**Background**

A consumer brand for pool owners wants a cleaner for the floor of home pools. It is to be driven only by the suction of the filter pump that the pool already has, and is sold with its hose. It will be made under contract: 50,000 a year. The maker moulds, extrudes and assembles plastics, works sheet and bar, and buys in castings, rubber, foam, springs, fasteners, motors and electronics.

**Goals**

- Wander over the floor unattended at 2 m/min or more, and come away from walls and steps.
- Draw at least half of its water from the floor, and pass grit and debris up to 5 mm.
- Never shut off the water to the pump, even if the underside is blocked.
- Start to relieve the suction before it reaches 0.3 bar of vacuum, with at least two lower settings for the owner to choose.
- Reach 4 m from the skimmer with the hose supplied, and more with added lengths.
- Let the owner trim how it sits by hand, and replace what the floor wears with a household screwdriver at most.

**Constraints**

- Supply: 5 m³/h or more, at up to 0.3 bar of vacuum. No electricity in the water.
- Assembled, without hose, it must stand on a pump-house shelf: 0.8 m long, 0.45 m deep, 0.6 m of headroom.
- At most 1.6 kg dry without hose. It must sink by itself, foot down.
- Water to 2.5 m deep, chlorinated, in full sun all season.
- Hose connections: 38 mm (1.5 inch) pool hose, free to turn at the cleaner so that the hose doesn't twist.
- Skimmer ports: 44 to 64 mm.
- The pool's return jet must not push the hose to one side. It leaves through a 1.5 inch eyeball fitting with a 40 mm ball, which may be exchanged.

**Design reasoning**

## What 5 m³/h can do

The supply is 1.39 litres a second. The cleaner must turn that into motion, hold itself down and keep the pump fed.

| Drive | At 5 m³/h | Verdict |
|---|---|---|
| Turbine and driven wheels | 14 W for each 0.1 bar spent, which is plenty | Gears and bearings would run in gritty water |
| One tube, shut and opened by a valve | 0.6 N s a beat | Stops the pump's water at every beat |
| Two tubes, shut in turn by one loose wedge | 0.6 N s a beat | Chosen: one tube opens as the other shuts |

When a tube is shut, its moving water tugs the cleaner toward the hose. The knock is density × length × flow: 1,000 × 0.434 × 0.00139 = 0.60 N s. The bore cancels out, so only length buys more push. The bore is set by debris and speed: 33 mm gives 1.6 m/s.

At an estimated seven beats a second, 2 m/min needs under 5 mm a beat.

## The shelf sets the lean and the length

The tubes lean at 45 degrees. The cleaner is then 699 mm long, 409 mm wide and 527 mm high. With the same parts at 30 degrees it would be about 810 mm long, and at 60 degrees about 630 mm high. Both miss the shelf. Tubes 150 mm longer would knock a third harder, but stand 633 mm high.

## A wedge with no pin

The flapper is an open acetal wedge, nearly 79 mm long. Its round nose rocks in a notch between two seats, through about 20 degrees. The flow holds it there, and the baffle plate traps it from below.

The baffle's inlet is offset, which starts the wedge swinging. Seated, the wedge leaves a slot of 21 or 27 mm to the open port. It has 0.5 mm of play to each side wall.

Both seats are in one moulding, so no seam crosses them. The flange and front wall are a second piece, because in one piece their cores would draw at a slant to each other.

## Holding down without sticking

Eight channels, 6 mm deep, lead across the sole to the mouth, with about 700 mm² in all. Skirts behind two side windows leave 1.8 mm slits, about 300 mm² with the leaks. So about 70 % of the water sweeps the floor.

Through 1,000 mm² the water needs about 2.7 kPa (½ × 1,000 × (1.39/0.6)²). Over the 4,060 mm² mouth that holds the foot down with 11 N.

If the sole is blocked, the slits alone would need about 0.3 bar for the full flow. The regulator opens before that and makes up the rest.

A soft disc, 409 mm across, turns freely on the foot and droops to the floor. Its 64 hollow pleats are open at the rim, so water gets in underneath. A rigid plate would bridge the curve between floor and wall.

## Sinking, trimming and leaving walls

- **Ballast.** Flooded, the cleaner sinks with an estimated 65 g. Two steel slugs in the foot give 43 g of that, and keep the foot lowest.
- **Trim.** Two more slugs ride in a balance body, which slides 166 mm along the upper strap. That shifts the couple by 0.05 N m (0.42 N × 117 mm). Foam pads hold it where it is put.
- **Dive float.** It displaces 153 ml and weighs about 30 g, so it lifts 1.2 N. On a wall it pulls at a hinge 290 mm from the foot, a couple of 0.35 N m that helps to tip the cleaner off. The suction holds the foot with up to 0.8 N m (11 N × 75 mm), so the beats must do the rest. The hoop's rim stops it just past upright, and it folds 110 degrees down onto the strap.
- **Bumper strap.** It bows out ahead of the disc below the tubes, with three 28 mm rollers. A second barb shortens it by 13 mm.

## Joints that turn by themselves

There are no motors, cables or boards. At the tee head a PP spigot turns between two HDPE washers, with 0.25 mm of radial clearance at the shoulder and 0.5 mm of end play. The close fit is the seal. The disc has 1 mm of end play in its groove.

## Limiting a strong pump

A flap in the regulator's side port opens inward against a spring. In the hardest notch the spring pulls 7.9 N on a 22.5 mm lever. The vacuum acts on the blade with a first moment of about 7,500 mm³, so the flap starts to open at 0.24 bar. The other two notches give 0.17 and 0.10 bar.

## Hose and fittings

The set has five hoses of 1 m: four with a male end, and an end hose with two female cuffs for the regulator. Pushed together they reach 4.85 m. Three rubber weights each cancel the lift of one section.

A blown bore follows the wall's thickness and can't be held to size. The female cuffs are therefore moulded on a core and welded on. The hose cone's steps run from 66 to 42 mm, and the return diverter has the fitting's 40 mm ball.

## Materials and processes at 50,000 a year

This volume carries moulds with slides. Every resin is stabilised against sun and chlorine.

| Pieces | Material | Process | What it asks of the shape |
|---|---|---|---|
| Valve body and base, baffle plate, bottom cover, tee head, strap support | ASA | Injection moulded | 2.5 mm general wall; cores that draw straight |
| Float, balance and roller shells; regulator pipe, port and flap | ASA | Injection moulded | Hollow pieces split and joined |
| Drive tubes | ASA | Extruded, sawn | Constant section, square ends |
| Flapper, spring anchor | Acetal | Injection moulded | Parted in the middle plane; parted lengthwise |
| Hoop, spigot, collar | PP | Injection moulded | Hoop and collar flex to snap on |
| Straps, thrust washers | HDPE | Injection moulded | Straps moulded on edge, already bowed |
| Disc, foot pad, screw caps | TPU | Injection moulded | The pad's grooves strip off their pins |
| Hoses | LDPE | Blow moulded | Corrugated, 1 mm wall |
| Hose cuffs | LDPE | Injection moulded | Two cores meet at a step |
| Hose weights | CR rubber | Moulded | Parted at mid height |
| Hose cone | TPE | Injection moulded | Parted at its wide end |
| Return diverter | PVC | Injection moulded | One core from below |
| Ballast slugs | Stainless 316 | Sawn flat bar, tumbled, passivated | Plain blocks |
| Grip pads | Foam | Die cut | Flat |
| Regulator spring | Stainless 304 | Coiled | Initial tension wound in |

Screws and hinge pins are bought in stainless 316.

## Putting it together and taking it apart

1. Cement body to base. Drop in the flapper, hook in the baffle plate and drive its screw.
2. Add disc, bottom cover with ballast, and foot pad. Drive four screws and press in their caps.
3. Cement in the tubes. Slide on the strap support, then snap on the hoop with its float.
4. Build the swivel into the tee head and cement the head onto the tubes.
5. Close the balance body and the rollers round their straps. When the tee has set, click each strap into the body, bow it and click it into the tee.

For service, the caps prise out and four screws free the pad. One more screw frees the flapper. With pad and cover off, a new disc slips on too; stretching it over the foot by hand, from a 120 mm hole to the pad's 150 mm, is still to be tried.

## Check against the brief

| Target | Verdict |
|---|---|
| 2 m/min, leaves walls and steps | To be tested; if it clings to walls, float and ballast must grow |
| Half the water from the floor | Met by areas: about 70 % |
| 5 mm debris | Not shown: the channels are 6 mm deep, but the drooping disc leaves only about 4 mm behind its scoops. These must be higher and longer, unless the soft rim proves to lift; jamming between flapper and seat to be tested |
| Pump never shut off | Met by layout: a tube, the slits and the regulator stay available |
| Relief before 0.3 bar, two lower settings | 0.24, 0.17 and 0.10 bar calculated; to be tested |
| 4 m reach, extendable | Met: 4.85 m of hose, which still reaches 4.1 m across at 2.5 m depth |
| Trim by hand; screwdriver service | Met: the balance body slides 166 mm, and five screws free pad, disc and flapper; the foam's grip over a season to be tested |
| Shelf, 0.8 × 0.45 × 0.6 m | Met upright: 699 × 409 × 527 mm. Not shown for about 780 mm long when it leans onto its bumper out of the water, which leaves little room: the strap's give is to be worked out, and the bumper must bow lower if that exceeds the room |
| 1.6 kg, sinks foot down | 1.4 kg and 65 g estimated; to be weighed |
| 2.5 m deep, chlorine and sun | Grades chosen; float to be leak-tested, ageing to be tested |
| Hose, skimmer and return fittings | Met by size: 38 mm tapers, steps of 42 to 66 mm for ports of 44 to 64 mm, 40 mm ball; hose swivel to be tested |
| Return jet kept off the hose | To be tested |

Weak spots that stay open:

- The sinking weight is small, so trapped air or a buoyant hose upsets it. If weighing confirms that, the foot needs wider slugs.
- The regulator's spring pulls harder as the flap opens, so a very strong pump can still raise the vacuum. A longer, softer spring must flatten the rise.
- The hoop is no handle. The cleaner's 14 N on one spoke gives about 20 MPa, which is high for PP. Owners will lift by it all the same, so the spokes must be thicker.
- The cemented body can't be opened at its seam; its seats are reached only from below.

design.py (build123d, millimetres) builds the pieces and their assembly, and ends with product, the parts list, where each made piece names the folder of its shop programs. Its other words: bodies: what moves as one, the first standing still; joins: how the copies of a body hold; joints: a tree, each at 0 in the pose drawn; holds_by: the pair that keeps a setting, or hand, or load; stops: copies that meet at the end of a range; springs: their two ends; order: each copy with the way it comes from, and how far; show: about six seconds of the product at work; beside: lies by the product; yearly: how many are made in a year; spec: the ratings, loads, sizes and flows of such a product; turn: leaves its place by turning. Part 1 of 2:

FILE: design.py
"""Twin-tube suction pool cleaner with its hoses and fittings.

The foot's centre is the origin. s runs up the tubes, t square to them toward the dive float.
"""

import functools
import math

from build123d import *


# All mouldings
WALL = 2.5
DRAFT = 1
FINE_DRAFT = 0.6
PLAY = 0.25
CEMENT_PLAY = 0.05

# Drive tubes and their cemented sockets
LEAN = 45
MID_T = 23
TUBE_PITCH = 47
UPPER_T, LOWER_T = MID_T + TUBE_PITCH / 2, MID_T - TUBE_PITCH / 2
TUBE_D = 36
TUBE_WALL = 1.5
TUBE_S = 136
TUBE_LENGTH = 434
SOCKET_R = 20.5
SOCKET_FLOOR_R = TUBE_D / 2 + CEMENT_PLAY
THROAT_R = 17.3

# Flapper: a loose wedge that rocks in the notch between the two seats
PIVOT_S = 119
SEAT_ANGLE = 24
WEDGE_ANGLE = 14
NOSE_R = 3.5
FLAPPER_LENGTH = 75
FLAPPER_PLAY = 0.5  # to each side wall
FLAPPER_WALL = 2.7
SWING = SEAT_ANGLE - WEDGE_ANGLE + 0.15

# Valve body and its base
FLANGE_R, FLANGE_Z, FLANGE_TOP = 68, 20, 23
CHAMBER_HALF, SIDE_DRAFT = 28, 0.75  # at the baffle; the side walls close in toward the notch
CHAMBER_ANGLE = 65  # the chamber opens downward along this line
FRONT_X, FRONT_ANGLE, FRONT_R = -43, 61, 110
HOUSING_EDGE_R = 4
SOCKET_ROOT_S = 124
MOUTH_S = {UPPER_T: 160, LOWER_T: 166}
PORT_S, PORT_OFFSET, PORT_R = 50, 19.2, 12
HOOD_X, HOOD_TOP, HOOD_HALF, HOOD_WALL = (-36.5, 15), 45.5, 50, 2.2
FIN_THICK = 3
FINS = [  # height, front, radius of the sweep, corner (x, y), belly (x, y), tail x
    (45, -51, 144, (-22, 51), (18, 49), 57),
    (59, -41, 133, (-15, 46), (26, 44), 68),
]
FIN_SWEEP_X = -19
TAIL_FINS, TAIL_FIN_THICK = [(27.5, 67), (34, 76), (40.5, 82)], 2  # height, end; the lowest is on the base
SOCKET_RIBS_S = (142, 155)
KEEL = [(47, 57), (49, 62.5), (112, 67.5, 60), (136, 74), (136, 69.5), (157, 69.5), (157, 65), (112, 60)]
TAIL_WEB = [(48, 34), (70, 34), (70, 36), (84, 50), (76, 60), (50, 45)]
LIP_X, LIP_THICK, LIP_HEIGHT = (18, 35), 1.1, 3  # the lap between base and side walls

# Strap clips: three arches, behind the first of which the strap's barb clicks
ARCH_PITCH, ARCH_HEIGHT = 10, 7
BODY_CLIP, TAIL_CLIP = (157.5, 73), (96, -27)
TEE_CLIP_Z, TEE_CLIP_X = 6, 48
STRAP_THICK = 4.5
TONGUE = 2 * ARCH_PITCH - 0.3
BARB, CATCH, TONGUE_WINDOW, SHORTEN, CLIP_FLARE = 1.1, WALL + 0.1, 1.5, 13, 1
FIXED_BARBS = [(CATCH, 1, 4.5)]  # place of the catching face, length of the crest, length of the nose
SETTING_BARBS = [(CATCH, 2.6, 1.9), (CATCH - SHORTEN, 5.4, 1.9)]

# Baffle plate, with its inlet set off toward the upper port
BAFFLE_S = 37.5
INLET_T, INLET_HALF = -29, 22  # from there to the front wall; a seated flapper leaves a slot of 21 or 27 mm
TAB_HALF, TAB_WIDTH, TAB_END_T = 24, 5, 34
BAFFLE_SCREW, BAFFLE_SCREW_LENGTH = (52.5, 0), 13
RAIL_LENGTH, RAIL_PLAY, BAFFLE_PLAY = 30, 0.5, 0.3
# A skirt behind each side window leaves a slit over the sill: some 300 mm2 in all with the leaks, beside the sole's 700, so two thirds of the water sweep the floor
SKIRT_THICK, SKIRT_DRAFT, RELIEF_SLIT = 2.1, 1.4, 1.8

# Foot: bottom cover, pad, screws and caps
COVER_R, COVER_Z, NECK_R = 66.5, 10, 59.2
MOUTH_SIZE, MOUTH_CORNER, THROAT_WALL = (80, 58), 26, 2
FLOOD_PORT_WIDTH, FLOOD_PORT_PITCH = 7, 16
PAD_R, PAD_RIM_Z, PAD_WALL = 75, 14, 4
TREADS, CHANNEL_DEPTH = 8, 6
VENT_R, VENT_WIDTH, VENT_ANGLE, DRAIN_D = 62.5, 4, 5.5, 3  # each tread's pocket floods from below and vents above
SCREW_CIRCLE_R, SCREW_SEAT_Z, BOSS_Z = 50, 7.5, 11.5
SCREW_D, PILOT_D, CLEAR_D, BOSS_D, TIP_ROOM = 3.5, 2.8, 3.9, 7.6, 1.2
FOOT_SCREW_LENGTH, FOOT_SCREW_HEAD_D, POST_D, PAD_SQUEEZE = 12, 10.5, 7.2, 0.2
CAP_D, CAP_HEIGHT, CAP_Z, CAP_BEAD, CAP_BEAD_Z = 11, 5.7, 0.7, 0.45, 2.8
PRY_WIDTH, PRY_REACH = 4, 2.5

# Pleated disc, drawn drooping to the floor as it works
DISC_R, DISC_RIM_R, DISC_HOLE_R = 204.5, 199, 60
DISC_HUB_Z, DISC_KNEE_R, DISC_SLOPE = 19.5, 100, 8
DISC_HUB_THICK, DISC_THICK = 2.4, 1.8
GROUPS, PLEATS, PLEAT_PITCH = 8, 8, 3
PLEAT_START_R, PLEAT_HEIGHT, PLEAT_CREST_R, PLEAT_WALL, PLEAT_FLANK, PLEAT_DIVE_R = 136, 7, 1.7, 1.2, 10, 28
SCOOP_LENGTH, SCOOP_R, SCOOP_HEIGHT = 42, 20, 5
DIMPLE_RADII, DIMPLE_ANGLE, DIMPLE_D, DIMPLE_DEPTH = (134, 151, 168), 5, 8, 0.3
DISC_TURN = 22.5

# Tee head and swivel; z is measured from the tee's mouths
TEE_S = 548
TEE_SOCKET_DEPTH = TUBE_S + TUBE_LENGTH - TEE_S
TEE_ROWS = [  # z, offset and radius of the legs, radius of the trunk, blend
    (27, 23.5, 20.1, 8, 4), (35, 23.1, 20, 16, 6), (43, 20.6, 19.8, 21.5, 8),
    (51, 15.8, 19.6, 24.5, 10), (59, 10.4, 19.6, 25.7, 12), (67.5, 6.8, 19.6, 26, 14),
]
TEE_RINGS_Z, TEE_RING_R = (67.5, 80), 30.5
BARREL_R, BARREL_TOP = 27.25, 107
SHOULDER_Z, SHOULDER_R, BARREL_BORE_R = 81, 22.8, 24.75
JOURNAL_R, SWIVEL_END_PLAY = BARREL_BORE_R - PLAY, 2 * PLAY
BEAD_Z, BEAD = 104.5, 0.5
COLLAR_Z, COLLAR_R, COLLAR_TOP = 101, 29.3, 111.5
WASHER_THICK = 1.5
SPIGOT_RIBS_Z, SPIGOT_RIB_R, SPIGOT_TIP_Z = (118, 125.5, 132.5), 22, 156
HOSE_TAPER_R, HOSE_TAPER = 19.2, 1  # 38 mm (1.5 inch) pool hose: every male end has this radius at its root, and this taper

# Strap support and hoop; x is measured from the upper tube's axis
SUPPORT_LENGTH, SUPPORT_HALF, SUPPORT_X = 40, 26, (-36, 16)
RECESS_Z, RECESS_HALF, RECESS_X = (14, 33), 20.75, (-25, 15)
HOOP_S = MOUTH_S[UPPER_T] + RECESS_Z[0] + PLAY
SADDLE_HEIGHT = RECESS_Z[1] - RECESS_Z[0] - 2 * PLAY
SADDLE_X, SADDLE_WALL, SADDLE_BARB = (-31, 38), 3, 0.7
LATCH_HALF, LATCH_WINDOW_HALF, LATCH_THICK, LATCH_HOOK, LATCH_NOSE = 17, 10, 2, 2.2, 6
LATCH_X = SADDLE_X[1] + SADDLE_WALL + 0.1
HUB_R, SPOKE_THICK = 45, 3.6
BAND, BAND_THICK = ((151, 34), (157.3, 40.5)), 4
SPOKE_PLAN = [(155, 12), (143, 8, 15), (92, 10, 200), (50, 21, 20), (37, 31, 14), (15, 33, 25), (-20, 72, 150), (-67, 143), (-81, 135), (-30, 23)]
HINGE_X, HINGE_Z, KNUCKLE_R, KNUCKLE_HALF = 146, 44, 5.5, 8

# Dive float; z is measured from its hinge
FLOAT_R, FLOAT_TIP_Z, FLOAT_GIRTH_Z, FLOAT_TOP_Z = 27, 9, 61, 109
FLOAT_WALL = 2
GIRTH_BAND_R, GIRTH_BAND = 27.6, 2  # on each shell
DIRECTOR_R, DIRECTOR_HEIGHT, DIRECTOR_WIDTH = 26.8, 0.4, 0.7  # the ridge that starts the weld
LUG_THICK, LUG_FLARE = 3, 20
FLOAT_LEAN, FLOAT_FOLD = 1.8, 110  # it stands just past upright, and folds down onto the strap
PIN_D, FLOAT_PIN_LENGTH, KNURL_LENGTH = 3, 22, 2.5
HINGE_HOLE_D, PIN_SEAT_D = PIN_D + 0.3, PIN_D - 0.06

# Straps: corners (s, t, bend radius) of their centre lines
UPPER_STRAP_WIDTH, RUN_T = 17, 91
UPPER_STRAP = [(180, BODY_CLIP[1], 90), (228, RUN_T, 60), (474, RUN_T, 90), (528, MID_T + TEE_CLIP_X, 90)]
BUMPER_WIDTH, BUMPER_RIB = 14, (4, 3.2)
BUMPER = [(121, TAIL_CLIP[1], 26), (128, -68, 80), (162, -116, 85), (228, -147, 110), (318, -134, 300), (438, -90, 400), (528, MID_T - TEE_CLIP_X, 25)]
ROLLERS_AT = (78, 147, 220)  # along the bumper from its lower clip
ROLLER_R, ROLLER_HALF_LENGTH = 14, 12
ROLLER_WALL, ROLLER_BORE_D, AXLE_ARM = 2, 9.5, 3.4
AXLE_D, NECK_HALF = ROLLER_BORE_D - 2 * PLAY, ROLLER_HALF_LENGTH + 0.4

# Balance body
BALANCE_S, BALANCE_TRAVEL = 358, (-91, 74.6)
BALANCE_SIZE = (43, 30, 21)  # half length, half width, half height
BALANCE_WALL, BALANCE_SLOT = 2.4, 3.5
FLOOD_HOLES, FLOOD_PITCH, FLOOD_D = 11, 6.6, 1.5
SLUG_SIZE, FOOT_SLUG_Y = (38, 12.7, 6.35), 47  # from 1/2 x 1/4 inch flat bar
GRIP_SIZE, GRIP_THICK, GRIP_SQUEEZE = (26, 12), 3, 0.9
GRIP_Z = STRAP_THICK / 2 - GRIP_SQUEEZE
SLUG_Z = GRIP_Z + GRIP_THICK
DOWEL_D, DOWEL_PLAY, DOWEL_BOSS_D = 2, 0.1, 4.2

# Hose and fittings
HOSE_LENGTH, HOSE_CREST_R, HOSE_ROOT_R, HOSE_CUFF_R, HOSE_PITCH = 1000, 22.3, 19.7, 23.3, 7
HOSE_WALL, MALE_LENGTH = 1, 38
CUFF_LENGTH, CUFF_MOUTH_R = 54, 21.2
CUFF_DEPTH, CUFF_GRIP, CUFF_LEAD = MALE_LENGTH + 2, 0.15, 0.7  # a male end pushes home with 50 to 130 N
WEIGHT_R, WEIGHT_BORE_R, WEIGHT_HEIGHT = 30, 21.8, 50
CONE_STEPS = [(33, 0), (29, 17), (25, 32), (21, 47)]  # for skimmer ports of 1.5 to 2.5 inches: radius, z
CONE_HEIGHT = 62
CONE_SLEEVE_Z, CONE_GRIP = 10, 0.35
BALL_R, BALL_Z, SPOUT_R, DIVERTER_HEIGHT = 20, 12.5, 14.5, 54  # 1.5 inch eyeball return fitting

# Regulator; u runs across its side port and v out of it
PIPE_LENGTH, PIPE_R, PIPE_MIDDLE, PIPE_BORE_R = 160, 20, (30, 122), 16
PORT_ANGLE, PORT_X, PORT_U, PORT_HALF = 40, 42, (3, 30), 16.5
WINDOW_X, WINDOW_HALF, PORT_FOOT_Y = (PORT_X, 78), 14, 9.5
FLAP_PIVOT, FLAP_KNUCKLE_R, FLAP_PIN_LENGTH, FLAP_OPENS = (31.5, 1.5), 3.4, 40, 30.7
FLAP_TIP_U, FLAP_PLAY, SEAT_LAP, SILL_U = 8, 0.2, 2, 38
STOP_RIB = (3, 6.5)  # thickness, height
SPRING_U, RAIL_U, RAIL_GAP, RAIL_THICK = 54, 58.5, 10, 3
NOTCHES, NOTCH_V, NOTCH_PITCH, NOTCH_WIDTH, NOTCH_ANGLE = 3, -41, 4.4, 2.6, 30
ANCHOR_PIN_D, EYE_WIDTH, EYE_BAR, EYE_HOLE, EYE_SEAT = 2.3, 4.6, 2, 2.2, 2.3  # a hook bears EYE_SEAT from the flap's middle and from the anchor's axis
ANCHOR_V = NOTCH_V + (NOTCH_WIDTH - ANCHOR_PIN_D) / 2
# 0.53 N/mm on its initial tension: in the three notches the flap opens at 0.24, 0.17 and 0.10 bar of vacuum
SPRING_D, SPRING_WIRE, SPRING_COILS = 8, 0.8, 18
SPRING_TENSION = 2.4  # newtons, wound in
SPRING_FREE = (SPRING_COILS + 2) * SPRING_WIRE + 2 * (SPRING_D - 2 * SPRING_WIRE)  # to the middle of the wire in its two full hooks
HOOK_CROWN = EYE_SEAT - SPRING_WIRE / 2 - 0.3  # a round hook bears on the edges of its eye
SPRING_V = ANCHOR_V + HOOK_CROWN
SPRING_FITTED = FLAP_PIVOT[1] - HOOK_CROWN - SPRING_V

HOSES_AT, END_HOSE_AT, HOSE_TURN = [(-488, 135), (-494, 186), (-508, 240), (-531, 347)], (-522, 294), 11.3
WEIGHTS_AT = [(-399, -21), (-330, 12), (-244, 39)]
CONE_AT, DIVERTER_AT, REGULATOR_AT = (-349, -167), (-309, -101, 100), (-190, -165, 111)

LOW = (Align.CENTER, Align.CENTER, Align.MIN)


def sin(degrees):
    return math.sin(math.radians(degrees))


def cos(degrees):
    return math.cos(math.radians(degrees))


def tan(degrees):
    return math.tan(math.radians(degrees))


ALONG, ACROSS = Vector(cos(LEAN), 0, sin(LEAN)), Vector(-sin(LEAN), 0, cos(LEAN))
SIDE = Plane((0, 0, 0), x_dir=ALONG, z_dir=(0, -1, 0))  # x is s, y is t
CHAMBER_WAY = Vector(-cos(CHAMBER_ANGLE), 0, -sin(CHAMBER_ANGLE))
PORT = Plane((PORT_X, PIPE_R, 0), x_dir=(cos(PORT_ANGLE), sin(PORT_ANGLE), 0), z_dir=(0, 0, 1))  # x is u, y is v
NOTCH_WAY = Vector(cos(NOTCH_ANGLE), -sin(NOTCH_ANGLE))  # out of a notch, in (u, v)
PORT_FOOT = Plane(PORT.to_local_coords(Vector(PORT_X, PORT_FOOT_Y, 0)), z_dir=(sin(PORT_ANGLE), cos(PORT_ANGLE), 0))  # where the port's skirts end, in (u, v)


def hose_taper(past_root):
    """The radius of a male hose end."""
    return HOSE_TAPER_R - past_root * tan(HOSE_TAPER)


def spot(s, t):
    return ALONG * s + ACROSS * t


def square(s, t):
    """The plane square to the tubes at (s, t); its x is t."""
    return Plane(spot(s, t), x_dir=ACROSS, z_dir=ALONG)


def outline(corners, plane=Plane.XY):
    """A closed sketch through corners (x, y) or (x, y, radius)."""
    anticlockwise = sum(a[0] * b[1] - a[1] * b[0] for a, b in zip(corners, [*corners[1:], corners[0]])) > 0
    with BuildSketch(plane) as sketch:
        Polygon(*[c[:2] for c in corners[::1 if anticlockwise else -1]], align=None)
        for x, y, radius in (c for c in corners if len(c) == 3):
            fillet(sketch.vertices().sort_by_distance((x, y, 0))[0], radius)
    return sketch.sketch


def oblong(x0, x1, y0, y1, plane=Plane.XY):
    return outline([(x0, y0), (x1, y0), (x1, y1), (x0, y1)], plane)


def mirrored(half):
    """Corners on the +y side, followed by their images on the other."""
    return [*half, *[(x, -y, *radius) for x, y, *radius in reversed(half)]]


def turned(corners):
    """A solid of revolution about z from corners (r, z) or (r, z, radius)."""
    with BuildPart() as part:
        revolve(outline(corners, Plane.XZ), Axis.Z)
    return part.part


def drafted(sketch, half, angle=FINE_DRAFT):
    """A sketch drawn out to both sides, narrowing away from its plane."""
    with BuildPart() as part:
        extrude(sketch, half, both=True, taper=angle)
    return part.part


def waisted(sketch, half, angle=FINE_DRAFT):
    """An opening through a piece that widens to both sides of the sketch's plane, to the sketch's size."""
    way = sketch.faces()[0].normal_at()
    with BuildPart() as part:
        for side in (1, -1):
            extrude(sketch.moved(Location(way * half * side)), -half * side, taper=angle)
    return part.part


def clip_plane(s, t, inward, outward):
    """A clip's mouth in (s, t): x points the way the strap goes in, y away from the tubes."""
    return Plane((s, t, 0), x_dir=(inward, 0, 0), z_dir=(0, 0, inward * outward))


def clip(width, depth, foot):
    """Three arches and two side rails round a strap; they reach down by depth, where they are 2 x foot wide."""
    half = width / 2 + PLAY + 3
    with BuildPart() as part:
        for k in range(3):
            add(drafted(oblong(k * ARCH_PITCH, k * ARCH_PITCH + WALL, -30, 30), 20))
        arch = [(-depth, foot), (-depth, -foot), (ARCH_HEIGHT, -half, 5), (ARCH_HEIGHT, half, 5)]
        extrude(outline(arch, Plane.YZ), 30, both=True, mode=Mode.INTERSECT)
        add(drafted(oblong(1, 2 * ARCH_PITCH + 1, -WALL / 2, WALL / 2), half - 0.5))
    return part.part


def clip_slot(width, through=False):
    """The way of a strap's tongue, with a flared mouth; it ends at the third arch unless the strap can be shortened."""
    lead, face, edge = 10, STRAP_THICK / 2 + 2 * PLAY, width / 2 + 2 * PLAY
    side = face - edge * tan(FINE_DRAFT)
    with BuildPart() as part:
        mouth = outline([(face, 0), (side, edge), (-side, edge), (-face, 0), (-side, -edge), (side, -edge)], Plane.YZ.offset(-lead))
        extrude(mouth, lead + 2 * ARCH_PITCH + (WALL + 0.5) * through, taper=FINE_DRAFT)
        flare = oblong(-face - CLIP_FLARE, face + CLIP_FLARE, -edge - CLIP_FLARE, edge + CLIP_FLARE, Plane.YZ.offset(-0.1))
        extrude(flare, 0.1 - lead)
        extrude(flare, CLIP_FLARE + 0.5, taper=45)
    return part.part


# ---------------------------------------------------------------- valve body and drive

BODY_CLIPS = [(SIDE.location * clip_plane(*BODY_CLIP, -1, 1).location, UPPER_STRAP_WIDTH), (SIDE.location * clip_plane(*TAIL_CLIP, -1, -1).location, BUMPER_WIDTH)]
FOOT_SCREWS = [(SCREW_CIRCLE_R * cos(a), SCREW_CIRCLE_R * sin(a)) for a in range(45, 360, 90)]


def seat_vee(wall):
    """The two seats and the notch between them, seen from the side."""
    nose = NOSE_R + PLAY + wall
    apex, far = PIVOT_S + nose / sin(SEAT_ANGLE), 230
    return outline([(apex, MID_T, nose), (apex - far, MID_T + far * tan(SEAT_ANGLE)), (apex - far, MID_T - far * tan(SEAT_ANGLE))], SIDE)


def between_sides(wall, draft=SIDE_DRAFT):
    """The room between the side walls, which is drafted along the tubes."""
    half = [(s, CHAMBER_HALF + wall + (BAFFLE_S - s) * tan(draft)) for s in (-150, 200)]
    with BuildPart() as part:
        extrude(outline(mirrored(half), Plane((0, 0, 0), x_dir=ALONG, z_dir=ACROSS)), 200, both=True)
    return part.part


def behind_front(wall):
    """The room behind the bowed front wall."""
    up = Vector(cos(FRONT_ANGLE), 0, sin(FRONT_ANGLE))
    back = Vector(sin(FRONT_ANGLE), 0, -cos(FRONT_ANGLE))
    with BuildPart() as part:
        with Locations(Plane(Vector(FRONT_X, 0, FLANGE_Z) + back * FRONT_R, x_dir=back, z_dir=up)):
            Cylinder(FRONT_R - WALL + wall, 400)
    return part.part


@functools.cache
def chamber(play=0):
    """The flapper's chamber, carried on through the front wall; with play, the room that the base may fill."""
    with BuildPart() as part:
        add(drafted(seat_vee(-play), 40))
        add(between_sides(-play), mode=Mode.INTERSECT)
    return part.part


def under_body():
    """All that lies under the flange's top, on which the body stands."""
    return drafted(oblong(-200, 300, -200, FLANGE_TOP, Plane.XZ), 100)


def lips(play):
    """The base's two lips, which lap the side walls on the inside; with play, their rebates."""
    (front, rear), rise = LIP_X, LIP_HEIGHT + 3 * play
    side = outline([(front - 4.8, FLANGE_TOP - 2), (rear + 4.8, FLANGE_TOP - 2), (rear - 1.2 * rise + 2.4 + 4 * play, FLANGE_TOP + rise), (front + 1.2 * rise - 2.4 - 4 * play, FLANGE_TOP + rise)], Plane.XZ)
    with BuildPart() as part:
        extrude(side, 40, both=True)
        add(between_sides(LIP_THICK + play), mode=Mode.INTERSECT)
    return part.part


def funnel(t, root_r, port_r):
    """The slanting cone from a socket's root to its port in the seat."""
    with BuildPart() as part:
        for plane, radius in ((square(PORT_S, MID_T + math.copysign(PORT_OFFSET, t - MID_T)), port_r), (square(SOCKET_ROOT_S, t), root_r)):
            with BuildSketch(plane):
                Circle(radius)
        loft(ruled=True)
    return part.part


def socket_profile(depth):
    """Corners (r, z) of a cemented socket from its floor to its mouth, with a lead-in."""
    mouth = SOCKET_FLOOR_R + depth * tan(FINE_DRAFT)
    return [(SOCKET_FLOOR_R, 0), (mouth, depth - 0.8), (mouth + 0.8, depth), (0, depth)]


@functools.cache
def passage(t):
    """The bore from a seat's port up to the mouth of the socket at t."""
    root = SOCKET_ROOT_S - TUBE_S
    with BuildPart() as part:
        add(funnel(t, THROAT_R - 0.15, PORT_R))
        with Locations(square(TUBE_S, t)):
            add(turned([(0, root), (THROAT_R - 0.15, root), (THROAT_R, 0), *socket_profile(MOUTH_S[t] - TUBE_S)]))
    return part.part


def fin(height, front, sweep_r, corner, belly, tail):
    """A fin that runs level round the front and sweeps up along both sides."""
    with BuildSketch(Plane.XZ) as side:
        with Locations((FIN_SWEEP_X, height + sweep_r)):
            Circle(sweep_r + FIN_THICK / 2)
            Circle(sweep_r - FIN_THICK / 2, mode=Mode.SUBTRACT)
        add(oblong(FIN_SWEEP_X, tail + 5, 0, height + sweep_r), mode=Mode.INTERSECT)
        add(oblong(front - 5, FIN_SWEEP_X, height - FIN_THICK / 2, height + FIN_THICK / 2))
    with BuildSketch() as plan:
        with BuildLine():
            ThreePointArc(corner, (front, 0), (corner[0], -corner[1]))
            for way in (1, -1):
                ThreePointArc((corner[0], way * corner[1]), (belly[0], way * belly[1]), (tail, way * (CHAMBER_HALF + 1)))
            Line((tail, CHAMBER_HALF + 1), (tail, -CHAMBER_HALF - 1))
        make_face()
        fillet(plan.vertices().group_by(Axis.X)[0], 22)
    with BuildPart() as part:
        add(drafted(side.sketch, 56, 0.55))
        extrude(plan.sketch, 150, mode=Mode.INTERSECT)
    return part.part


def hood_profile(wall, plane):
    """The arch of a side window, inside (wall) or outside (0)."""
    foot, top = FLANGE_Z + 1, HOOD_TOP - wall
    front, rear = HOOD_X[0] + wall / sin(FRONT_ANGLE), HOOD_X[1] - wall
    lean = 1 / tan(FRONT_ANGLE)
    return outline([(front + (foot - FLANGE_TOP) * lean, foot), (rear, foot), (rear, top, 12 - wall), (front + (top - FLANGE_TOP) * lean, top, 9 - wall)], plane)


def windows():
    """The openings under both hoods, through the side walls."""
    with BuildPart() as part:
        for side in (1, -1):
            extrude(hood_profile(HOOD_WALL, Plane.XZ.offset(side * (HOOD_HALF + 5))), -side * 35, taper=FINE_DRAFT)
    return part.part


def tail_fin(height, end, root):
    """A level fin of the bumper's bracket, from x = root back."""
    with BuildPart() as part:
        add(drafted(oblong(0, 100, height - TAIL_FIN_THICK / 2, height + TAIL_FIN_THICK / 2, Plane.XZ), 32))
        extrude(outline(mirrored([(root, 1), (root + 0.4, 29), (end - 8, 21, 20), (end, 9, 12)])), 60, mode=Mode.INTERSECT)
    return part.part


def rear_wall_x(height):
    """Where the lower seat's face lies at a height."""
    on_seat = spot(PIVOT_S + (NOSE_R + PLAY) / sin(SEAT_ANGLE), MID_T)
    return on_seat.X - (on_seat.Z - height) / tan(LEAN + SEAT_ANGLE)


def pilot_holes():
    """Cored holes for the four foot screws and the baffle screw."""
    holes = [*[(at, BOSS_Z, SCREW_SEAT_Z + FOOT_SCREW_LENGTH) for at in FOOT_SCREWS], (BAFFLE_SCREW, FLANGE_Z, FLANGE_Z - WALL + BAFFLE_SCREW_LENGTH)]
    with BuildPart() as part:
        for (x, y), mouth, tip in holes:
            with Locations((x, y, 0)):
                add(turned([(0, mouth), (PILOT_D / 2 + 0.5, mouth), (PILOT_D / 2, mouth + 0.5), (PILOT_D / 2, tip + TIP_ROOM), (0, tip + TIP_ROOM)]))
    return part.part


@functools.cache
def housing():
    """The chamber's outside, with its fins and hoods."""
    with BuildPart() as part:
        add(drafted(seat_vee(WALL + 0.3), 40))
        add(behind_front(WALL), mode=Mode.INTERSECT)
        add(between_sides(WALL), mode=Mode.INTERSECT)
        split(bisect_by=Plane.XY.offset(FLANGE_Z + 1))
        sides = part.faces().sort_by(Axis.Y)
        fillet([e for face in (sides[0], sides[-1]) for e in face.edges() if e.center().Z > FLANGE_TOP], HOUSING_EDGE_R)
        add([fin(*sizes) for sizes in FINS])
        extrude(outline([(-25, FINS[0][0]), (-33, FINS[0][0]), (-27, FINS[1][0]), (-17, FINS[1][0])], Plane.XZ), 1, both=True)
        add(drafted(hood_profile(0, Plane.XZ), HOOD_HALF))
        add(drafted(oblong(-2, 8.5, HOOD_TOP - 2, HOOD_TOP + 1.5, Plane.XZ), HOOD_HALF - 0.7))
        # Slots for the baffle's tabs
        for side in (1, -1):
            slot = oblong(BAFFLE_S - 0.3, BAFFLE_S + WALL + 0.3, MID_T + 27, MID_T + 42, SIDE.offset(side * 34))
            extrude(slot, -side * (34 - TAB_HALF + TAB_WIDTH / 2 + PLAY), taper=FINE_DRAFT, mode=Mode.SUBTRACT)
    return part.part


def make_valve_body():
    """Both seats, the notch, both sockets and both strap clips, in one moulding."""
    with BuildPart() as body:
        add(housing())
        # Sockets, tied by a web and two ribs, with a keel along the upper one
        for t, mouth in MOUTH_S.items():
            add(funnel(t, SOCKET_R, PORT_R + 2.7))
            with Locations(square(SOCKET_ROOT_S, t)):
                Cylinder(SOCKET_R, mouth - SOCKET_ROOT_S, align=LOW)
        extrude(oblong(PIVOT_S, SOCKET_RIBS_S[1], MID_T - 5, MID_T + 5, SIDE), WALL / 2, both=True)
        for s in SOCKET_RIBS_S:
            add(drafted(oblong(s - 1, s + 1, MID_T - 14, MID_T + 14, SIDE), 15))
        extrude(outline(KEEL, SIDE), WALL / 2, both=True)
        # Clip of the upper strap; clip of the bumper on a finned bracket
        with Locations(BODY_CLIPS[0][0]):
            add(clip(UPPER_STRAP_WIDTH, 18, 18))
        with Locations(BODY_CLIPS[1][0]):
            add(clip(BUMPER_WIDTH, 20, 10.5))
        add([tail_fin(height, end, rear_wall_x(height) + 0.6) for height, end in TAIL_FINS[1:]])
        extrude(outline(TAIL_WEB, Plane.XZ), WALL / 2, both=True)
        for place, width in BODY_CLIPS:
            with Locations(place):
                add(clip_slot(width), mode=Mode.SUBTRACT)
        for room in (windows(), under_body(), chamber(), lips(CEMENT_PLAY), passage(UPPER_T), passage(LOWER_T)):
            add(room, mode=Mode.SUBTRACT)
    return body.part


@functools.cache
def base_opening():
    """The way up through the flange into the chamber."""
    with BuildPart() as part:
        extrude(oblong(-60, rear_wall_x(FLANGE_TOP) + 0.1, -40, 40, Plane.XY.offset(FLANGE_Z - 1)), 70, taper=DRAFT)
        add(between_sides(0), mode=Mode.INTERSECT)
        add(behind_front(0), mode=Mode.INTERSECT)
    return part.part


def make_valve_base():
    """The flange with its screw bosses, and the chamber's front wall, which stands between the body's side walls."""
    # Cemented to the body, since both in one piece need cores that draw at a slant to each other
    (low, low_end), (middle, _) = TAIL_FINS[:2]
    prop = middle - TAIL_FIN_THICK / 2 - CEMENT_PLAY
    with BuildPart() as front:
        add(housing())
        add(chamber(CEMENT_PLAY), mode=Mode.INTERSECT)
        add(behind_front(0), mode=Mode.SUBTRACT)
    with BuildPart() as base:
        add(turned([(0, FLANGE_Z), (FLANGE_R, FLANGE_Z), (FLANGE_R, FLANGE_TOP - 1.5), (FLANGE_R - 2, FLANGE_TOP + 0.5), (0, FLANGE_TOP + 0.5)]))
        add(under_body(), mode=Mode.INTERSECT)
        add([front.part, lips(0)])
        # The baffle screw's boss and a web prop the bumper's bracket
        with Locations(BAFFLE_SCREW):
            add(turned([(0, FLANGE_Z), (SCREW_D, FLANGE_Z), (SCREW_D, prop - 3.2), (SCREW_D - 1.2, prop), (0, prop)]))
        extrude(outline([(BAFFLE_SCREW[0], FLANGE_Z + 1), (60, FLANGE_Z + 1), (low_end - 1, low), (low_end - 1, prop), (BAFFLE_SCREW[0], prop)], Plane.XZ), WALL / 2, both=True)
        add(tail_fin(low, low_end, rear_wall_x(low + TAIL_FIN_THICK / 2) + WALL + 0.6))
        with BuildSketch(Plane.XY.offset(FLANGE_Z)):
            with Locations(FOOT_SCREWS):
                Circle(BOSS_D / 2)
        extrude(amount=BOSS_Z - FLANGE_Z, taper=DRAFT)
        for room in (base_opening(), pilot_holes()):
            add(room, mode=Mode.SUBTRACT)
    return base.part


def wedge(wall):
    """The flapper seen from the side, its nose round the origin; with a wall, its opening."""
    nose, length = NOSE_R - wall, FLAPPER_LENGTH - wall
    apex, far = nose / sin(WEDGE_ANGLE), 120
    with BuildSketch() as sketch:
        add(outline([(apex, 0, max(nose, 1.3)), (apex - far, far * tan(WEDGE_ANGLE)), (apex - far, -far * tan(WEDGE_ANGLE))]))
        Circle(length, mode=Mode.INTERSECT)
        fillet(sketch.vertices().group_by(Axis.X)[0], 1.5)
    return sketch.sketch


def make_flapper():
    """An open wedge whose faces shut the ports in turn; faces and sides have the same draft as the seats and side walls."""
    with BuildPart() as flapper:
        add(drafted(wedge(0), CHAMBER_HALF))
        add(waisted(wedge(FLAPPER_WALL), CHAMBER_HALF), mode=Mode.SUBTRACT)
        with Locations((SIDE.location * Pos(PIVOT_S, MID_T)).inverse()):
            add(between_sides(-FLAPPER_PLAY), mode=Mode.INTERSECT)
    return flapper.part


BAFFLE = square(BAFFLE_S, MID_T)
BAFFLE_FOOT = Plane(BAFFLE.to_local_coords(Vector(0, 0, FLANGE_Z)), x_dir=(-sin(LEAN), 0, cos(LEAN)), z_dir=(cos(LEAN), 0, sin(LEAN)))  # the flange's underside


def baffle_skirts():
    """Two triangles that stand behind the side windows and throttle them."""
    with BuildPart() as skirts:
        add(behind_front(-BAFFLE_PLAY))
        split(bisect_by=Plane.XY.offset(FLANGE_TOP + RELIEF_SLIT))
        split(bisect_by=BAFFLE.offset(1), keep=Keep.BOTTOM)
        add(between_sides(0), mode=Mode.INTERSECT)
        add(between_sides(-BAFFLE_PLAY - SKIRT_THICK, SKIRT_DRAFT), mode=Mode.SUBTRACT)
    return skirts.part


def make_baffle_plate():
    """A fork that forms the offset inlet and keeps the flapper in its notch; z runs up the tubes."""
    half, (screw_x, screw_y) = CHAMBER_HALF, BAFFLE_SCREW
    heel = (FLANGE_Z - WALL) / cos(LEAN) - BAFFLE_S - MID_T  # x at which the plate turns into its foot
    tab = TAB_HALF + TAB_WIDTH / 2
    with BuildPart() as plate:
        extrude(outline(mirrored([(heel - 5, half), (29.5, half), (29.5, tab), (TAB_END_T, tab, 1), (TAB_END_T, INLET_HALF, 1), (INLET_T, INLET_HALF, 5)])), WALL)
        split(bisect_by=BAFFLE_FOOT.offset(-WALL))
        knee = BAFFLE_S / cos(LEAN) - FLANGE_Z + WALL
        foot = mirrored([(knee, half), (44, half, 1), (44, 9, 2), (screw_x + 3.8, 9, 3)])
        extrude(outline(foot, BAFFLE_FOOT), -WALL)
        with BuildSketch(BAFFLE_FOOT):
            SlotCenterPoint((screw_x + 4, screw_y), BAFFLE_SCREW, CLEAR_D)
        extrude(amount=-WALL, mode=Mode.SUBTRACT)
        # Rails on which the flapper's back lies when the pump is off
        for side in (1, -1):
            y = side * (INLET_HALF + 1.8)
            rail = oblong(-RAIL_LENGTH / 2, RAIL_LENGTH / 2, y - 1, y + 1, Plane.XY.offset(WALL))
            extrude(rail, PIVOT_S - FLAPPER_LENGTH - RAIL_PLAY - BAFFLE_S - WALL, taper=DRAFT)
        with Locations(BAFFLE.location.inverse()):
            add(baffle_skirts())
            add(between_sides(-BAFFLE_PLAY), mode=Mode.INTERSECT)
    return plate.part


def make_drive_tube():
    with BuildPart() as tube:
        with BuildSketch():
            Circle(TUBE_D / 2)
            Circle(TUBE_D / 2 - TUBE_WALL, mode=Mode.SUBTRACT)
        extrude(amount=TUBE_LENGTH)
    return tube.part


# ---------------------------------------------------------------- foot and disc

def foot_mouth(grow, z):
    with BuildSketch(Plane.XY.offset(z)) as sketch:
        RectangleRounded(MOUTH_SIZE[0] + 2 * grow, MOUTH_SIZE[1] + 2 * grow, MOUTH_CORNER + grow)
    return sketch.sketch


def make_bottom_cover():
    """The neck on which the disc turns, and the lower lip of its groove; the foot screws bear on its four posts."""
    top, socket = COVER_Z + WALL, BOSS_D / 2 + 0.1
    length, width = (size + 0.4 for size in MOUTH_SIZE)
    with BuildPart() as throat:
        # The throat meets the flange and the baffle's foot; four ports in it flood the ballast's trough
        with BuildSketch(Plane.XY.offset(top)):
            RectangleRounded(length + 2 * THROAT_WALL, width + 2 * THROAT_WALL, 3)
            RectangleRounded(length, width, 3 - THROAT_WALL, mode=Mode.SUBTRACT)
        extrude(amount=FLANGE_Z - top - 0.1, taper=DRAFT)
        extrude(oblong(0, length, -CHAMBER_HALF, CHAMBER_HALF, Plane.XY.offset(FLANGE_Z - WALL - PLAY)), WALL + PLAY, mode=Mode.SUBTRACT)
        with BuildSketch(Plane.XY.offset(FLANGE_Z)):
            with GridLocations(FLOOD_PORT_PITCH, 0, 2, 1):
                Rectangle(FLOOD_PORT_WIDTH, 2 * width)
        extrude(amount=top - FLANGE_Z, taper=DRAFT, mode=Mode.SUBTRACT)
    with BuildPart() as cover:
        add(turned([(0, COVER_Z), (COVER_R, COVER_Z), (COVER_R, top, 1), (NECK_R + 0.1, top), (NECK_R, FLANGE_Z, 0.6),
                    (NECK_R - 1.8, FLANGE_Z), (NECK_R - 2, top, 0.6), (0, top)]))
        add(throat.part)
        extrude(foot_mouth(0, COVER_Z), WALL, taper=DRAFT, mode=Mode.SUBTRACT)
        # Ribs that box in the ballast, vents over the pad's pockets, and sockets that find the base's bosses
        with BuildSketch(Plane.XY.offset(top)):
            with GridLocations(SLUG_SIZE[0] + 2.1, 2 * FOOT_SLUG_Y - 3, 2, 2):
                Rectangle(1.5, 7)
            with GridLocations(0, 2 * FOOT_SLUG_Y - SLUG_SIZE[1] - 2.1, 1, 2):
                Rectangle(20, 1.5)
        extrude(amount=3, taper=DRAFT)
        with BuildSketch(Plane.XY.offset(top)):
            for side in (1, -1):
                with PolarLocations(VENT_R + 5, TREADS, side * VENT_ANGLE):
                    RectangleRounded(10, VENT_WIDTH, 1.5)
        extrude(amount=-WALL, mode=Mode.SUBTRACT)
        with Locations(FOOT_SCREWS):
            add(turned([(0, top), (socket + 1.6, top), (socket + 1.5, top + 2), (0, top + 2)]))
            add(turned([(0, SCREW_SEAT_Z), (POST_D / 2 - 0.1, SCREW_SEAT_Z), (POST_D / 2, COVER_Z), (0, COVER_Z)]))
            add(turned([(0, 0), (CLEAR_D / 2, 0), (CLEAR_D / 2, BOSS_Z), (socket, BOSS_Z), (socket + 0.05, top + 1.5), (socket + 0.5, top + 2), (0, top + 2)]), mode=Mode.SUBTRACT)
    return cover.part


def channels(grow):
    """The wedge-shaped channels in the sole, as wide as the treads between them."""
    half_angle, near, far = 90 / TREADS, 22, PAD_R + 5
    corners = [(x, x * tan(half_angle) + grow / cos(half_angle)) for x in (near, far)]
    with BuildPart() as one:
        extrude(outline(mirrored(corners)), CHANNEL_DEPTH + 2 * grow, taper=3)
        if not grow:
            fillet(one.edges().group_by(Axis.Z)[-1], 1)
    with BuildPart() as part:
        with PolarLocations(0, TREADS, 180 / TREADS):
            add(one.part)
    return part.part


def pad_pockets():
    """The treads are cored from above."""
    with BuildPart() as pockets:
        add(turned([(0, PAD_WALL), (COVER_R - 0.75, PAD_WALL, 1), (COVER_R - 0.25, COVER_Z + 1), (0, COVER_Z + 1)]))
        extrude(foot_mouth(PAD_WALL, 0), 15, taper=DRAFT, mode=Mode.SUBTRACT)
        add(channels(3.5), mode=Mode.SUBTRACT)
        with Locations(FOOT_SCREWS):
            Cone(CAP_D / 2 + 3.5, CAP_D / 2 + 3.2, 15, align=LOW, mode=Mode.SUBTRACT)
        with PolarLocations(SCREW_CIRCLE_R - CAP_D, len(FOOT_SCREWS), 45):
            Box(2 * CAP_D, 2 * CAP_D, 15, align=LOW, mode=Mode.SUBTRACT)
    return pockets.part


def make_foot_pad():
    """The wearing sole: eight treads, with channels between them that lead dirt to the mouth."""
    dish, bore, groove, hole = COVER_R + PLAY, CAP_D / 2, CAP_Z + CAP_BEAD_Z, POST_D / 2 + 0.05
    web = SCREW_SEAT_Z - PAD_SQUEEZE  # a screw's head nips the web, and then stops on the cover's post
    screw_hole = [(0, 0), (bore + 0.5, 0), (bore, 0.5), (bore, groove - 0.35), (bore + CAP_BEAD, groove - 0.05), (bore + CAP_BEAD, groove + 0.5), (bore, groove + 1.9),
                  (bore, web), (hole, web), (hole, COVER_Z - 0.5), (hole + 0.5, COVER_Z), (0, COVER_Z)]
    with BuildPart() as pad:
        add(turned([(0, 0), (PAD_R - 6, 0, 3), (PAD_R, 7, 4), (PAD_R - 4, PAD_RIM_Z, 2), (dish + 0.6, PAD_RIM_Z), (dish + 0.05, PAD_RIM_Z - 0.6), (dish, COVER_Z), (0, COVER_Z)]))
        add(pad_pockets(), mode=Mode.SUBTRACT)
        with PolarLocations(VENT_R, TREADS):
            Cylinder(DRAIN_D / 2, PAD_WALL + 1, align=LOW, mode=Mode.SUBTRACT)
        add(channels(0), mode=Mode.SUBTRACT)
        extrude(foot_mouth(0.3, 0), 15, taper=DRAFT, mode=Mode.SUBTRACT)
        with Locations(FOOT_SCREWS):
            add(turned(screw_hole), mode=Mode.SUBTRACT)
        # A notch beside each cap takes the blade that prises it out
        with BuildSketch():
            with PolarLocations(SCREW_CIRCLE_R - bore, len(FOOT_SCREWS), 45):
                Rectangle(2 * PRY_REACH, PRY_WIDTH)
        extrude(amount=groove + 1.5, taper=DRAFT, mode=Mode.SUBTRACT)
    return pad.part


def make_screw_cap():
    """A soft cup over a screw's head; its bead clicks into a groove in the pad, and is sloped both ways so that it can be prised out."""
    radius = CAP_D / 2 - 0.02
    with BuildPart() as cap:
        add(turned([(0, 0), (radius - 0.05, 0), (radius, CAP_BEAD_Z - 0.3), (radius + CAP_BEAD, CAP_BEAD_Z), (radius + CAP_BEAD, CAP_BEAD_Z + 0.4), (radius, CAP_BEAD_Z + 1.8),
                    (radius - 0.1, CAP_HEIGHT), (radius - 1.4, CAP_HEIGHT), (radius - 1.5, 1.5, 0.5), (0, 1.5)]))
    return cap.part


def disc_cone(radius):
    """The plane that touches the disc's upper side at a radius; x runs down the slope."""
    z = DISC_THICK + (DISC_RIM_R - radius) * tan(DISC_SLOPE)
    return Plane((radius, 0, z), x_dir=(cos(DISC_SLOPE), 0, -sin(DISC_SLOPE)), z_dir=(sin(DISC_SLOPE), 0, cos(DISC_SLOPE)))


def pleat(wall):
    """One pleat, which rises out of the disc in a curve and runs on past the rim; with a wall, its hollow."""
    crest, foot = PLEAT_CREST_R - wall, -5
    apex = PLEAT_HEIGHT - PLEAT_CREST_R + crest / sin(PLEAT_FLANK)
    half = (apex - foot) * tan(PLEAT_FLANK)
    section = outline([(-half, foot), (half, foot), (0, apex, crest)], Plane.YZ)
    with BuildPart() as part:
        extrude(section, 76 + wall)
        revolve(section, Axis((0, 0, PLEAT_HEIGHT - PLEAT_DIVE_R), (0, -1, 0)), 50)
    return part.part.moved(disc_cone(PLEAT_START_R).location)


def scoop(wall):
    """The blister at the rim between two groups of pleats."""
    with BuildPart() as part:
        with BuildSketch(Plane.XZ):
            with Locations((0, SCOOP_HEIGHT - SCOOP_R)):
                Ellipse(SCOOP_LENGTH - wall, SCOOP_R - wall)
            add(oblong(-50, 8 + wall, -50, SCOOP_HEIGHT - SCOOP_R), mode=Mode.INTERSECT)
        revolve(axis=Axis((0, 0, SCOOP_HEIGHT - SCOOP_R), (1, 0, 0)))
    return part.part.moved(disc_cone(DISC_RIM_R).location)


def disc_form(profile, pleat_wall, scoop_wall):
    """All that lies under one side of the disc."""
    with BuildPart() as part:
        add(turned([(0, -45), (DISC_R + 30, -45), *profile]))
        with Locations([Rot(0, 0, g * 360 / GROUPS + (k - (PLEATS - 1) / 2) * PLEAT_PITCH) for g in range(GROUPS) for k in range(PLEATS)]):
            add(pleat(pleat_wall))
        with PolarLocations(0, GROUPS, 180 / GROUPS):
            add(scoop(scoop_wall))
    return part.part


def disc_dimples():
    """Two rows of shallow dimples between the groups."""
    dimple = turned([(0, -DIMPLE_DEPTH), (DIMPLE_D / 4, -DIMPLE_DEPTH), (3 * DIMPLE_D / 4, DIMPLE_DEPTH), (0, DIMPLE_DEPTH)])
    places = [Rot(0, 0, (g + 0.5) * 360 / GROUPS + side * DIMPLE_ANGLE) * disc_cone(r).location for g in range(GROUPS) for side in (1, -1) for r in DIMPLE_RADII]
    with BuildPart() as part:
        with Locations(places):
            add(dimple)
    return part.part


@functools.cache
def disc_sides():
    """What lies under the disc's upper side, and what lies under its lower side."""
    far, knee = DISC_R + 30, disc_cone(DISC_KNEE_R).origin.Z
    drop, hub = (far - DISC_RIM_R) * tan(DISC_SLOPE), DISC_HUB_Z - DISC_HUB_THICK
    upper = [(far, DISC_THICK - drop), (DISC_KNEE_R, knee, 300), (FLANGE_R, DISC_HUB_Z, 40), (0, DISC_HUB_Z)]
    bead = COVER_Z + WALL + 0.5
    lower = [(far, -drop), (DISC_KNEE_R, knee - DISC_THICK, 300), (FLANGE_R, hub, 40), (DISC_HOLE_R + 3.2, hub, 1), (DISC_HOLE_R + 3, bead, 1), (0, bead)]
    with BuildPart() as top:
        add(disc_form(upper, 0, 0))
        add(disc_dimples(), mode=Mode.SUBTRACT)
    return top.part, disc_form(lower, PLEAT_WALL, DISC_THICK)


def disc_bounds():
    """The ring between the hole and the rim, where the pleats' crests overhang."""
    overhang = (DISC_R - DISC_RIM_R) / (PLEAT_HEIGHT + DISC_THICK - 0.8)
    return turned([(DISC_HOLE_R, -1), (DISC_RIM_R - overhang, -1), (DISC_RIM_R + 12 * overhang, 12), (DISC_RIM_R + 12 * overhang, 30), (DISC_HOLE_R + 0.3, 30)])


def make_pleated_disc():
    top, under = disc_sides()
    with BuildPart() as disc:
        add(top)
        add(disc_bounds(), mode=Mode.INTERSECT)
        add(under, mode=Mode.SUBTRACT)
    return disc.part


# ---------------------------------------------------------------- tee head and swivel

TEE = square(TEE_S, MID_T)
TEE_CLIPS = [  # place, strap's width, open at the far end
    (Location(Plane((TEE_CLIP_X, 0, TEE_CLIP_Z), x_dir=(0, 0, 1), z_dir=(0, 1, 0))), UPPER_STRAP_WIDTH, False),
    (Location(Plane((-TEE_CLIP_X, 0, TEE_CLIP_Z), x_dir=(0, 0, 1), z_dir=(0, -1, 0))), BUMPER_WIDTH, True),
]


def tee_section(z, offset, leg, trunk, blend):
    """Two legs blended into the trunk between them."""
    x = ((trunk + blend) ** 2 - (leg + blend) ** 2 + offset ** 2) / (2 * offset)
    centre = Vector(x, math.sqrt((trunk + blend) ** 2 - x * x))
    on_trunk = centre.normalized() * trunk
    on_leg = Vector(offset, 0) + (centre - Vector(offset, 0)).normalized() * leg
    hollow = centre + ((on_trunk + on_leg) / 2 - centre).normalized() * blend
    half = [(on_leg.X, -on_leg.Y), (offset + leg, 0), (on_leg.X, on_leg.Y), (hollow.X, hollow.Y), (on_trunk.X, on_trunk.Y), (0, trunk), (-on_trunk.X, on_trunk.Y), (-hollow.X, hollow.Y)]
    points = [(u, v, z) for u, v in half] + [(-u, -v, z) for u, v in half]
    return Face(Wire([Edge.make_three_point_arc(points[k], points[k + 1], points[(k + 2) % 16]) for k in range(0, 16, 2)]))


@functools.cache
def tee_skin():
    """The tee head's outside."""
    start, neck = TEE_ROWS[0][0], BARREL_R - BEAD
    barrel = [(0, TEE_RINGS_Z[0] - 1.5)]
    for z, below, above in zip(TEE_RINGS_Z, (25, 26), (26, BARREL_R)):
        barrel += [(below, z - 1.5), (TEE_RING_R, z - 1, 0.9), (TEE_RING_R, z + 1, 0.9), (above, z + 1.5)]
    barrel += [(BARREL_R, COLLAR_Z - 3.5), (COLLAR_R - 0.5, COLLAR_Z - 2.5), (COLLAR_R - 0.5, COLLAR_Z - 0.8), (neck, COLLAR_Z - 0.3),
               (neck, BEAD_Z - 0.1), (BARREL_R, BEAD_Z), (BARREL_R, BEAD_Z + 1), (neck - 0.1, BARREL_TOP), (0, BARREL_TOP)]
    with BuildPart() as tee:
        loft([tee_section(*row) for row in TEE_ROWS])
        add(turned(barrel))
        with Locations([(side * TUBE_PITCH / 2, 0) for side in (1, -1)]):
            add(turned([(0, 0), (SOCKET_R, 0), (SOCKET_R, start + 0.5), (SOCKET_R - 1.5, start + 3), (0, start + 3)]))
        # Web and ribs between the sockets, and a strap clip on each
        extrude(oblong(-5, 5, 1, start + 1, Plane.XZ), WALL / 2, both=True)
        for k in range(3):
            z = TEE_CLIP_Z + k * ARCH_PITCH
            add(drafted(oblong(-20, 20, z, z + WALL, Plane.XZ), SOCKET_R - 1.2))
        for place, width, through in TEE_CLIPS:
            with Locations(place):
                add(clip(width, 16, 18))
                add(clip_slot(width, through), mode=Mode.SUBTRACT)
    return tee.part


@functools.cache
def tee_leg(side):
    """The socket and passage in one leg."""
    top = TEE_ROWS[-1][0] - TEE_SOCKET_DEPTH - 1
    bore = turned([(0, -top), (THROAT_R - top * tan(FINE_DRAFT), -top), (THROAT_R, 0), *socket_profile(TEE_SOCKET_DEPTH)])
    with BuildPart() as shoulder:
        for z, offset, leg, *_ in TEE_ROWS:
            with BuildSketch(Plane((offset, 0, z), x_dir=(-1, 0, 0))):
                Circle(leg - WALL)
        loft()
        Box(200, 200, 2 * TEE_ROWS[0][0])
    with BuildPart() as leg:
        with Locations(Pos(TUBE_PITCH / 2, 0, TEE_SOCKET_DEPTH) * Rot(0, 180, 0)):
            add(bore)
        add(shoulder.part, mode=Mode.INTERSECT)
    return leg.part.rotate(Axis.Z, 90 - 90 * side)


def tee_trunk():
    """The bowl in which both flows meet, and the swivel's bore above it."""
    bore = BARREL_BORE_R
    mouth = bore + (BARREL_TOP - SHOULDER_Z) * tan(FINE_DRAFT)
    return turned([(0, 30.5), (8, 30.5, 8), (18.5, 41, 25), (SHOULDER_R - 0.3, 54, 30), (SHOULDER_R, SHOULDER_Z), (bore, SHOULDER_Z),
                   (mouth, BARREL_TOP - 0.5), (mouth + 0.5, BARREL_TOP), (0, BARREL_TOP)])


def make_tee_head():
    with BuildPart() as tee:
        add(tee_skin())
        for room in (tee_trunk(), tee_leg(1), tee_leg(-1)):
            add(room, mode=Mode.SUBTRACT)
    return tee.part


SPIGOT_Z = SHOULDER_Z + WASHER_THICK
SPIGOT_SHOULDER_Z = BARREL_TOP - WASHER_THICK - SWIVEL_END_PLAY


def spigot_bore():
    return turned([(0, SPIGOT_Z), (JOURNAL_R - 2.2, SPIGOT_Z), (JOURNAL_R - 2.5, SPIGOT_SHOULDER_Z - 3.5), (SPIGOT_RIB_R - 2.4, SPIGOT_SHOULDER_Z - 1.5),
                   (SPIGOT_RIB_R - 2.5, COLLAR_TOP - 2.5), (17.1, COLLAR_TOP), (16.6, SPIGOT_TIP_Z), (0, SPIGOT_TIP_Z)])

def make_swivel_spigot():
    """Turns in the tee's barrel and takes the hose's female cuff."""
    root, tip = HOSE_TAPER_R, hose_taper(SPIGOT_TIP_Z - SPIGOT_RIBS_Z[-1] - 2)
    outside = [(0, SPIGOT_Z), (JOURNAL_R - 0.4, SPIGOT_Z), (JOURNAL_R, SPIGOT_Z + 0.4), (JOURNAL_R, SPIGOT_SHOULDER_Z - 0.2), (SPIGOT_RIB_R, SPIGOT_SHOULDER_Z),
               (SPIGOT_RIB_R, COLLAR_TOP), (root + 0.5, COLLAR_TOP + 2)]
    for z in SPIGOT_RIBS_Z:
        outside += [(root + 0.5, z - 1.4), (SPIGOT_RIB_R, z - 1, 0.9), (SPIGOT_RIB_R, z + 1, 0.9), (root, z + 1.4)]
    with BuildPart() as spigot:
        add(turned([*outside, (tip, SPIGOT_TIP_Z - 0.6), (tip - 0.6, SPIGOT_TIP_Z), (0, SPIGOT_TIP_Z)]))
        add(spigot_bore(), mode=Mode.SUBTRACT)
    return spigot.part


def make_swivel_collar():
    """Snaps over the bead at the barrel's end and keeps the spigot in."""
    hole, bore, lip = SPIGOT_RIB_R + 0.6, BARREL_R + 0.1, BARREL_TOP + WALL
    with BuildPart() as collar:
        add(turned([(bore + 0.2, COLLAR_Z), (COLLAR_R - 0.1, COLLAR_Z), (COLLAR_R, lip - 1.5), (COLLAR_R + 1, lip - 1.2), (COLLAR_R + 1, COLLAR_TOP, 0.8),
                    (COLLAR_R - 1.2, COLLAR_TOP), (COLLAR_R - 2, lip), (hole, lip), (hole, BARREL_TOP), (bore - 0.1, BARREL_TOP),
                    (bore, BEAD_Z), (bore - BEAD, BEAD_Z - 0.3), (bore - BEAD, BEAD_Z - 1)]))
    return collar.part


def make_thrust_washer():
    with BuildPart() as washer:
        with BuildSketch():
            Circle(JOURNAL_R)
            Circle(SPIGOT_RIB_R + PLAY, mode=Mode.SUBTRACT)
        extrude(amount=WASHER_THICK)
    return washer.part


# ---------------------------------------------------------------- hoop and dive float

def support_bores():
    """The sleeve's bore, and the room of the lower tube, against which the flanges are keyed."""
    middle, end = SUPPORT_LENGTH / 2, SOCKET_FLOOR_R + SUPPORT_LENGTH / 2 * tan(FINE_DRAFT)
    with BuildPart() as part:
        add(turned([(0, 0), (end + 0.6, 0), (end, 0.6), (SOCKET_FLOOR_R, middle), (end, SUPPORT_LENGTH - 0.6), (end + 0.6, SUPPORT_LENGTH), (0, SUPPORT_LENGTH)]))
        with Locations((-TUBE_PITCH, 0)):
            Cylinder(TUBE_D / 2 + 0.2, SUPPORT_LENGTH, align=LOW)
    return part.part


def latch_window():
    """The upper strap runs through the latch."""
    with BuildPart() as part:
        extrude(oblong(SOCKET_R + 0.5, LATCH_X - 0.3, -LATCH_WINDOW_HALF - 0.2, LATCH_WINDOW_HALF + 0.2), RECESS_Z[0] + 1, taper=DRAFT)
    return part.part


def make_strap_support():
    """A sleeve on the upper tube, with the recess that the hoop's saddle snaps into."""
    floor, tip = RECESS_Z[0], LATCH_X + LATCH_NOSE
    latch = [(RECESS_X[1] - 1, floor - LATCH_THICK), (tip, floor - LATCH_THICK), (tip, floor), (LATCH_X + 1.2, floor + LATCH_HOOK), (LATCH_X, floor + LATCH_HOOK), (LATCH_X, floor), (RECESS_X[1] - 1, floor)]
    with BuildPart() as support:
        for z in (RECESS_Z[0] - WALL, RECESS_Z[1]):
            add(drafted(oblong(-50, 50, z, z + WALL, Plane.XZ), SUPPORT_HALF + 1))
        extrude(outline(mirrored([(SUPPORT_X[0], SUPPORT_HALF, 4), (SUPPORT_X[1], SUPPORT_HALF, 7)])), SUPPORT_LENGTH, mode=Mode.INTERSECT)
        Cylinder(SOCKET_R, SUPPORT_LENGTH, align=LOW)
        for x in (RECESS_X[0], RECESS_X[1] - WALL):
            add(drafted(oblong(x, x + WALL, RECESS_Z[0] - 1, RECESS_Z[1] + 1, Plane.XZ), RECESS_HALF))
        # The latch hooks behind the saddle's closed end, which stays put when a load spreads the legs; a thumb presses it free
        add(drafted(outline(latch, Plane.XZ), LATCH_HALF))
        for room in (latch_window(), support_bores()):
            add(room, mode=Mode.SUBTRACT)
    return support.part


def under_dish(rise):
    """All that lies under the dished middle surface of the spokes and the rim, lifted by rise."""
    hub, (lower, upper) = SADDLE_HEIGHT - SPOKE_THICK / 2 + rise, [(r, z + rise) for r, z in BAND]
    with BuildPart() as part:
        with BuildSketch(Plane.XZ):
            with BuildLine():
                Polyline(lower, upper, (300, upper[1]), (300, -60), (0, -60), (0, hub), (HUB_R, hub))
                TangentArc((HUB_R, hub), lower, tangent=(1, 0))
            make_face()
        revolve()
    return part.part


def knuckle_pocket():
    with BuildPart() as part:
        extrude(oblong(HINGE_X - 4, HINGE_X + 3, -5.8, 5.8, Plane.XY.offset(20)), HINGE_Z + 2.6 - 20, taper=DRAFT)
    return part.part


def hoop_rim(thick):
    (r0, z0), (r1, z1) = BAND
    with BuildPart() as rim:
        with BuildSketch(Plane.XZ):
            SlotCenterPoint(((r0 + r1) / 2, (z0 + z1) / 2), (r1, z1), thick)
        revolve()
    return rim.part


def make_hoop():
    """The dive float's restrictor: a coned rim on three dished spokes, and a U saddle."""
    inner, (end, top), taper = RECESS_HALF + 0.05, SADDLE_X, (RECESS_HALF - 2.5) * tan(FINE_DRAFT)
    outer, catch, stop = inner + SADDLE_WALL, RECESS_X[0] + taper, RECESS_X[1] - taper
    leg = [(top, inner, 10), (stop + 3, inner), (stop + 3, inner - 2.5), (stop, inner - 2.5), (stop, inner), (catch, inner),
           (catch, RECESS_HALF - SADDLE_BARB), (catch - 1, RECESS_HALF - SADDLE_BARB), (end, inner + 0.8), (end, outer), (top + SADDLE_WALL, outer, 13)]
    saddle = [*leg, *[(x, -y, *radius) for x, y, *radius in reversed(leg)]]
    with BuildPart() as knuckle:
        foot = 18
        spread = KNUCKLE_R / cos(6) + foot * tan(6)
        extrude(outline([(HINGE_X - spread, HINGE_Z - foot), (HINGE_X + spread, HINGE_Z - foot), (HINGE_X, HINGE_Z + KNUCKLE_R / sin(6), KNUCKLE_R)], Plane.XZ), 10, both=True)
        extrude(oblong(HINGE_X - 20, HINGE_X + 20, -KNUCKLE_HALF - 0.2, KNUCKLE_HALF + 0.2, Plane.XY.offset(HINGE_Z - foot)), 30, taper=DRAFT, mode=Mode.INTERSECT)
        add(under_dish(0), mode=Mode.SUBTRACT)
    with BuildPart() as hoop:
        add(under_dish(SPOKE_THICK / 2))
        add(under_dish(-SPOKE_THICK / 2), mode=Mode.SUBTRACT)
        Cylinder(BAND[0][0], 200, mode=Mode.INTERSECT)
        extrude(outline(mirrored([*SPOKE_PLAN, (top + 1.5, SPOKE_PLAN[-1][1], 12)])), 60, mode=Mode.INTERSECT)
        add(hoop_rim(BAND_THICK))
        extrude(outline(saddle, Plane.XY.offset(SADDLE_HEIGHT)), -SADDLE_HEIGHT, taper=FINE_DRAFT)
        add(knuckle.part)
        add(knuckle_pocket(), mode=Mode.SUBTRACT)
        with Locations((HINGE_X, 0, HINGE_Z)):
            Cylinder(HINGE_HOLE_D / 2, 2 * KNUCKLE_HALF + 2, rotation=(90, 0, 0), mode=Mode.SUBTRACT)
    return hoop.part
